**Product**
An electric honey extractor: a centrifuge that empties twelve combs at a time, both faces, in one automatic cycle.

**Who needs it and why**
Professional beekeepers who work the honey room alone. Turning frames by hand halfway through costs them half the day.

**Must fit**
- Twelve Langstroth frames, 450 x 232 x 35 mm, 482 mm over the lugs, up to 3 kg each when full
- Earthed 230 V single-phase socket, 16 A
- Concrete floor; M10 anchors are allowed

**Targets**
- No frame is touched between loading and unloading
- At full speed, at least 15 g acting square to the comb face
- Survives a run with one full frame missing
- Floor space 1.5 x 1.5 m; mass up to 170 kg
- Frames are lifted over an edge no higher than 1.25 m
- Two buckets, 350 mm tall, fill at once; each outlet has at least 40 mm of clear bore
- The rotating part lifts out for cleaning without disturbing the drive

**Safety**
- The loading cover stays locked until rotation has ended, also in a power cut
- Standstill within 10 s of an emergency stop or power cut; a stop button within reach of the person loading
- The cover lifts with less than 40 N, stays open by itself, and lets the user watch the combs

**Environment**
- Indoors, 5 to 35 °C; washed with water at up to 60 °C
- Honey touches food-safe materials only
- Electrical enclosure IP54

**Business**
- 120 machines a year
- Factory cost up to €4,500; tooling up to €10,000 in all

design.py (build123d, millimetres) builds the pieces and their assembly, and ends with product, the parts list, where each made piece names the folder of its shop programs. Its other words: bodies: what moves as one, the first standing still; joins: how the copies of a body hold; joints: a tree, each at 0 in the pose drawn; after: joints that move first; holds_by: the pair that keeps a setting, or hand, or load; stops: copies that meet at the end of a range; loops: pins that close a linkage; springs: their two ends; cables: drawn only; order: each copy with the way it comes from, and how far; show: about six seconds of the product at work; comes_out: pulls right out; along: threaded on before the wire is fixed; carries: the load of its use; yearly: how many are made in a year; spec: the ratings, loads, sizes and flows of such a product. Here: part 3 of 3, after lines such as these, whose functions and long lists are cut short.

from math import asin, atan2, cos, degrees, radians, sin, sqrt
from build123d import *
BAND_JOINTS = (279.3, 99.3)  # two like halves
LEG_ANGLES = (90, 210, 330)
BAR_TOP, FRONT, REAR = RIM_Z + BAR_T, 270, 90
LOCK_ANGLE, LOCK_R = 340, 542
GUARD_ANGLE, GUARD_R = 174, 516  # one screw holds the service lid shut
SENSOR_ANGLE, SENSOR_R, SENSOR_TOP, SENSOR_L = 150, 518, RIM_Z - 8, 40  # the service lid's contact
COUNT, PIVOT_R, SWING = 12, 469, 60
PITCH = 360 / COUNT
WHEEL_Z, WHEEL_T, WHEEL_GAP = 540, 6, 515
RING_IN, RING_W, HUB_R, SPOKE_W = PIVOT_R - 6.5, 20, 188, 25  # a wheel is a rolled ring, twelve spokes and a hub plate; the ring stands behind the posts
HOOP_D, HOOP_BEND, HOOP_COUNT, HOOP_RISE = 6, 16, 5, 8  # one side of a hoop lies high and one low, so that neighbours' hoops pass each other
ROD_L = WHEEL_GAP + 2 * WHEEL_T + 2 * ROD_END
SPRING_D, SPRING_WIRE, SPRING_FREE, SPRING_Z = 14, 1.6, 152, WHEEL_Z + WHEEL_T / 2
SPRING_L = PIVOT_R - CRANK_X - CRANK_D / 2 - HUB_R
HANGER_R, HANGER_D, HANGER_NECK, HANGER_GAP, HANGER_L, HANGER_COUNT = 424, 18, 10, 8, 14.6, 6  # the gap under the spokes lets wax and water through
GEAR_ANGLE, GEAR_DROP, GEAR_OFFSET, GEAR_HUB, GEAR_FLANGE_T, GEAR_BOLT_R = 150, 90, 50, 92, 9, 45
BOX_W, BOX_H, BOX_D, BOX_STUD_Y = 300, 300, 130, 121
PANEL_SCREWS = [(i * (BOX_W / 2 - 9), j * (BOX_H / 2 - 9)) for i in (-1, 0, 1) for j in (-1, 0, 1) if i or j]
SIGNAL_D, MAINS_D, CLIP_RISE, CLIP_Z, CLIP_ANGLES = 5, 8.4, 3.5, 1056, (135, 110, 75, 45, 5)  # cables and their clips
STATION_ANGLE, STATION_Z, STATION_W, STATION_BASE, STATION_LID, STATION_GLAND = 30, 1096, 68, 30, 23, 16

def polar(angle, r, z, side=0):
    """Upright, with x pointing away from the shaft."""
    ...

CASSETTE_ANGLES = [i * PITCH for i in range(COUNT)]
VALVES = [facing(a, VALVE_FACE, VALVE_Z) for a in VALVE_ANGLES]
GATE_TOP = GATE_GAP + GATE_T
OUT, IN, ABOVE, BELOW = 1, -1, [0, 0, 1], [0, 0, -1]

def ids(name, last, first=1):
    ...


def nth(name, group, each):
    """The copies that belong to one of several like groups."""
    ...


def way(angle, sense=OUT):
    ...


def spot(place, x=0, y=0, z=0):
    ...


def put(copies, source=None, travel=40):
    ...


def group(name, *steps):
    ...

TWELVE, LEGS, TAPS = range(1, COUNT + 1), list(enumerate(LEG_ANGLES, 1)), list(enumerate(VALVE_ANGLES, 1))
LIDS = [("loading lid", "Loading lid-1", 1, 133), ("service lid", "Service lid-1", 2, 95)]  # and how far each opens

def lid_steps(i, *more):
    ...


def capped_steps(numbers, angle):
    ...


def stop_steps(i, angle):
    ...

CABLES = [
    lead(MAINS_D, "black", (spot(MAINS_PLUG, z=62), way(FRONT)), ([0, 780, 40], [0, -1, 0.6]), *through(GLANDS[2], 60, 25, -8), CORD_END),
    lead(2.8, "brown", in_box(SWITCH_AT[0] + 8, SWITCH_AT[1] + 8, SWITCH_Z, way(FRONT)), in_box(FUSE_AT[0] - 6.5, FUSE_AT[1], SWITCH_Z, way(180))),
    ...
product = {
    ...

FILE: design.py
    "stops": [
        {"joint": "swing 1", "at": -SWING, "between": ["Cassette hoop-1", "Partition-1"]},
        {"joint": "swing 1", "at": SWING, "between": ["Cassette hoop-1", f"Partition-{COUNT}"]},
        *[{"joint": name, "at": at, "between": [copy, other]} for name, copy, _, opens in LIDS for at, other in ((0, "Shell-1"), (opens, "Lid rest-1"))],
        *[{"joint": f"gate {i}", "at": at, "between": [f"Gate-{i}", f"Valve bolt-{2 * i}"]} for i, _ in TAPS for at in (0, 344)],
    ],
    "springs": [{"copy": f"Return spring-{i}", "from": ["basket", spot(polar(a, HUB_R, SPRING_Z))], "to": [f"cassette {i}", spot(polar(a, HUB_R + SPRING_L, SPRING_Z))]}
                for i, a in zip(TWELVE, CASSETTE_ANGLES)],
    "cables": CABLES,
    "order": [  # weldments are pickled or polished before anything else goes on; that, the wiring and the floor anchors are no steps here
        put("Drive plate-1"), put(ids("Arm", 3), BELOW), put(ids("Gear bolt", 4), ABOVE, 60),
        group("drum", put("Shell-1"), put("Floor-1", BELOW, 100), put("Collar-1", BELOW, 150),
              *[put(f"Valve {p}-{i}", way(a), 60) for i, a in TAPS for p in ("stub", "flange")]),

        put("@drum", ABOVE, 100), *[put(f"End plate-{i}", way(a)) for i, a in LEGS],
        group("band 1", put("Rim band-1"), put("Band pad-1", way(REAR)), put("Band pad-3", way(LEG_ANGLES[2])), put("Lock box-1", way(LOCK_ANGLE)),
              put("Station plate-1", way(STATION_ANGLE))),
        group("band 2", put("Rim band-2"), put("Band pad-2", way(LEG_ANGLES[1])), put("Band pad-4", way(FRONT)), put("Sensor tab-1", way(SENSOR_ANGLE)),
              put("Lid block-1", way(GUARD_ANGLE))),
        *[put(f"@band {i}", way(a + 90), 600) for i, a in enumerate(BAND_JOINTS, 1)],
        *[put(nth(p, i, 2), way(a + turn), 25) for i, a in enumerate(BAND_JOINTS, 1) for p, turn in (("Band bolt", -90), ("Band nut", 90))],
        put(ids("Box stud", 2), way(REAR)), *[put(nth("Leg stud", i - 1, 2), way(a)) for i, a in LEGS[1:]], put(ids("Bracket stud", 2), way(FRONT)),
        *[step for i, a in LEGS for step in (
            group(f"leg {i}", put(f"Leg-{i}"), put(nth("Leg sleeve", i, 4), way(a), 50), put(f"Foot-{i}", BELOW),
                  put(f"Leg plug-{i - 1}" if i > 1 else "Leg cap-1", ABOVE), put(f"Foot pad-{i}", BELOW)),
            put(f"@leg {i}", way(a), 80), put(nth("Leg bolt", i, 2), way(a, IN), 70), *capped_steps([2 * i - 1, 2 * i] + [2 * i + 3, 2 * i + 4] * (i > 1), a))],
        group("bracket", put("Bar bracket-1"), put("Bar seat-1", ABOVE)), put("@bracket", way(FRONT)), *capped_steps([11, 12], FRONT),
        group("drive", put("Drive stub-1"), put("Drive pin-1", way(0), 50), put(["Lower bearing outer-1", "Lower bearing inner-1"], BELOW, 150),
              put("Lower housing-1", BELOW, 150), put("Key-1", way(0), 20), put(["Gearmotor-1", "Gear hub-1"], BELOW, 140)),
        put("@drive", BELOW, 170),
        *[{"put": [nut], "path": [[0, 0, -18], way(GEAR_ANGLE + 45 + 90 * i, 700)]} for i in (1, 2) for nut in nth("Gear nut", i, 2)],
        group("basket", put("Hub plate-1"), put("Drive hub-1", BELOW), put("Skirt-1", BELOW, 50), put(ids("Spoke", COUNT), ABOVE), put("Lower ring-1", ABOVE),
              put(ids("Guide hanger", HANGER_COUNT), BELOW), put("Shaft tube-1", ABOVE), put(ids("Partition", COUNT), ABOVE),
              put("Hub plate-2", ABOVE), put("Top stub-1", ABOVE), put(nth("Spoke", 2, COUNT), ABOVE), put("Upper ring-1", ABOVE), put("Hub bush-1", BELOW, 50),
              *[step for i, a in zip(TWELVE, CASSETTE_ANGLES) for step in (
                  group(f"cassette {i}", put(f"Cassette post-{i}"), put(f"Cassette crank-{i}", way(a, IN)), put(nth("Cassette hoop", i, HOOP_COUNT), ABOVE, WHEEL_GAP),
                        *[{"put": [mesh], "path": [way(a + 90, side * 10), [0, 0, WHEEL_GAP]]} for mesh, side in zip(nth("Cassette mesh", i, 2), (1, -1))],
                        put(f"Cassette outline-{i}", ABOVE, WHEEL_GAP), put(f"Pivot bush-{2 * i - 1}", BELOW), put(f"Pivot bush-{2 * i}", ABOVE)),
                  {"put": [f"@cassette {i}"], "path": [way(a, 24 * IN), [0, 0, ROD_L]]})],
              put(ids("Pivot rod", COUNT), ABOVE, ROD_L), put(ids("Pivot nut", COUNT), BELOW), put(ids("Return spring", COUNT), BELOW),
              put("Guide ring-1", BELOW, 50), put(ids("Guide washer", HANGER_COUNT), BELOW), put(ids("Guide screw", HANGER_COUNT), BELOW)),
        put("@basket", ABOVE, 700),
        group("top bar", put("Upper housing-1"), put(["Upper bearing outer-1", "Upper bearing inner-1"], ABOVE), put("Top bar-1", ABOVE), put(ids("Upper housing screw", 2), BELOW)),
        put("@top bar", ABOVE), put(ids("Bar screw", 4), ABOVE),
        put(ids("Clinch nut", 2), way(LOCK_ANGLE, IN), 10), put("Wide washer-21", ABOVE), put("Magnet-1", ABOVE),
        put("Wedge lock washer-5", BELOW, 15), put("Magnet bolt-1", BELOW, 15),
        put("Gland-7", way(LOCK_ANGLE + 90)), put("Gland nut-7", way(LOCK_ANGLE - 90), 10),
        put("Lid sensor-1", ABOVE, 60), put("Sensor nut-1", ABOVE), put("Sensor nut-2", BELOW, 20),
        put("Lock cover-1", way(LOCK_ANGLE), 70), put(ids("Cover lock washer", 2), way(LOCK_ANGLE)), put(ids("Cover screw", 2), way(LOCK_ANGLE)),
        *lid_steps(1, put("Lock tab-1", ABOVE), put(ids("Wide washer", 20, 17), BELOW), put(ids("Tab screw", 4), BELOW), put(ids("Tab washer", 4), ABOVE),
                   put(ids("Tab nut", 4), ABOVE), put("Armature cushion-1", BELOW), put("Armature-1", BELOW), put("Armature screw-1", BELOW), put("Knob-1", ABOVE)),
        *lid_steps(2, put("Sensor magnet-1", BELOW)), put("Guard screw-1", ABOVE), put(ids("Lid rest", 2), ABOVE),
        put(ids("Wedge lock washer", 4), ABOVE, 15), put(ids("Rest screw", 4), ABOVE, 15),
        *[step for i, a in TAPS for step in (put(nth("Valve bolt", i, 2), way(a, IN), 22), put(f"Valve seal-{i}", way(a)), put(f"Gate-{i}", way(a)),
                                             put(f"Washer-{12 + i}", way(a)), put(f"Gate nut-{i}", way(a)), put(f"Wing nut-{i}", way(a)))],
        group("control box", put("Control box-1"), put(ids("Box side", 2), way(REAR), BOX_D), put("Box frame-1", way(REAR)),
              put(ids("Standoff", 4) + ids("Clinch stud", 7), way(FRONT)), put(ids("Gland", 6), BELOW), put(ids("Gland nut", 6), ABOVE, 15),
              group("board", put("Control board-1"), put("Accelerometer-1", way(REAR), 10)), put("@board", way(REAR), BOX_D),
              *[put(ids(name, count), way(REAR), BOX_D) for name, count in (("Earth washer", 3), ("Earth lug", 3), ("Earth nut", 3), ("Board screw", 4),
                                                                            ("Power supply", 1), ("Inverter", 1), ("Inverter nut", 4), ("Panel gasket", 1))]),
        put("@control box", way(REAR)), put(ids("Box washer", 2), way(REAR)), put(ids("Cap nut", 14, 13), way(REAR)),
        group("panel", put("Control panel-1"), put("Clinch stud-8", way(REAR)), *[put(f"Earth {p}-4", way(FRONT)) for p in ("washer", "lug", "nut")],
              put("Touch screen-1", way(REAR)), put(ids("Screen screw", 4), way(REAR)), put(ids("Screen nut", 4), way(FRONT)),
              *stop_steps(1, REAR),
              put("Main switch-1", way(FRONT)), put(["Switch plate-1", "Switch knob-1"], way(REAR)), put(ids("Switch screw", 4), way(REAR)),
              put("Fuse holder-1", way(REAR), 60), put("Fuse nut-1", way(FRONT), 60)),
        put("@panel", way(REAR), 60), put(ids("Panel screw", len(PANEL_SCREWS)), way(REAR)), put("Mains plug-1", ABOVE),
        put("Station base-1", way(STATION_ANGLE)), put(ids("Station screw", 2), way(STATION_ANGLE)),
        put("Gland-8", way(STATION_ANGLE + 90)), put("Gland nut-8", way(STATION_ANGLE - 90), 10),
        group("station", put("Station lid-1"), *stop_steps(2, STATION_ANGLE)), put("@station", way(STATION_ANGLE), 60),
        *[put(f"Small clip-{i}", way(a), 20) for i, a in enumerate((*CLIP_ANGLES, STATION_ANGLE + 25, 180, 180), 1)], put(ids("Large clip", 2), way(0)),
    ],
    "show": [
        {"move": {"main switch": 60}, "seconds": 0.3},
        {"move": {"loading lid": 130}, "seconds": 0.7},
        {"move": {"loading lid": 0, "wing nut 1": 360}, "seconds": 0.7},
        {"move": {"gate 1": 100}, "seconds": 0.5},
        {"move": {"spin": 120, "swing 1": SWING}, "seconds": 0.7},
        {"move": {"spin": 600}, "seconds": 1, "steady": True},
        {"move": {"spin": 660, "swing 1": 0}, "seconds": 0.6},
        {"move": {"spin": 540, "swing 1": -SWING}, "seconds": 0.7},
        {"move": {"spin": 60}, "seconds": 1, "steady": True},
        {"move": {"spin": 0, "swing 1": 0}, "seconds": 0.6},
    ],
    "carries": [{"on": ids("Cassette outline", COUNT), "newtons": 360}],  # twelve full combs
    "spec": {
        "volts": 230, "watts": 1100, "ip": 54, "grams": 145000,  # from the mains, for 750 W at the motor's shaft
        "loads": [{"joint": "spin", "newton_metres": 55}, {"on": "Partition-1", "newtons": 860, "way": way(PITCH / 2)}],  # the brake; a full cassette at 200 rpm
        "flows": [{"of": "honey", "bar": 0.02, "in": spot(VALVES[i - 1], z=-30), "out": spot(VALVES[i - 1], z=GATE_TOP + 0.5),
                   "open": {f"wing nut {i}": 360, f"gate {i}": 100}, "shut": {f"gate {i}": 0}, "bore": 46} for i, _ in TAPS],
    },
}
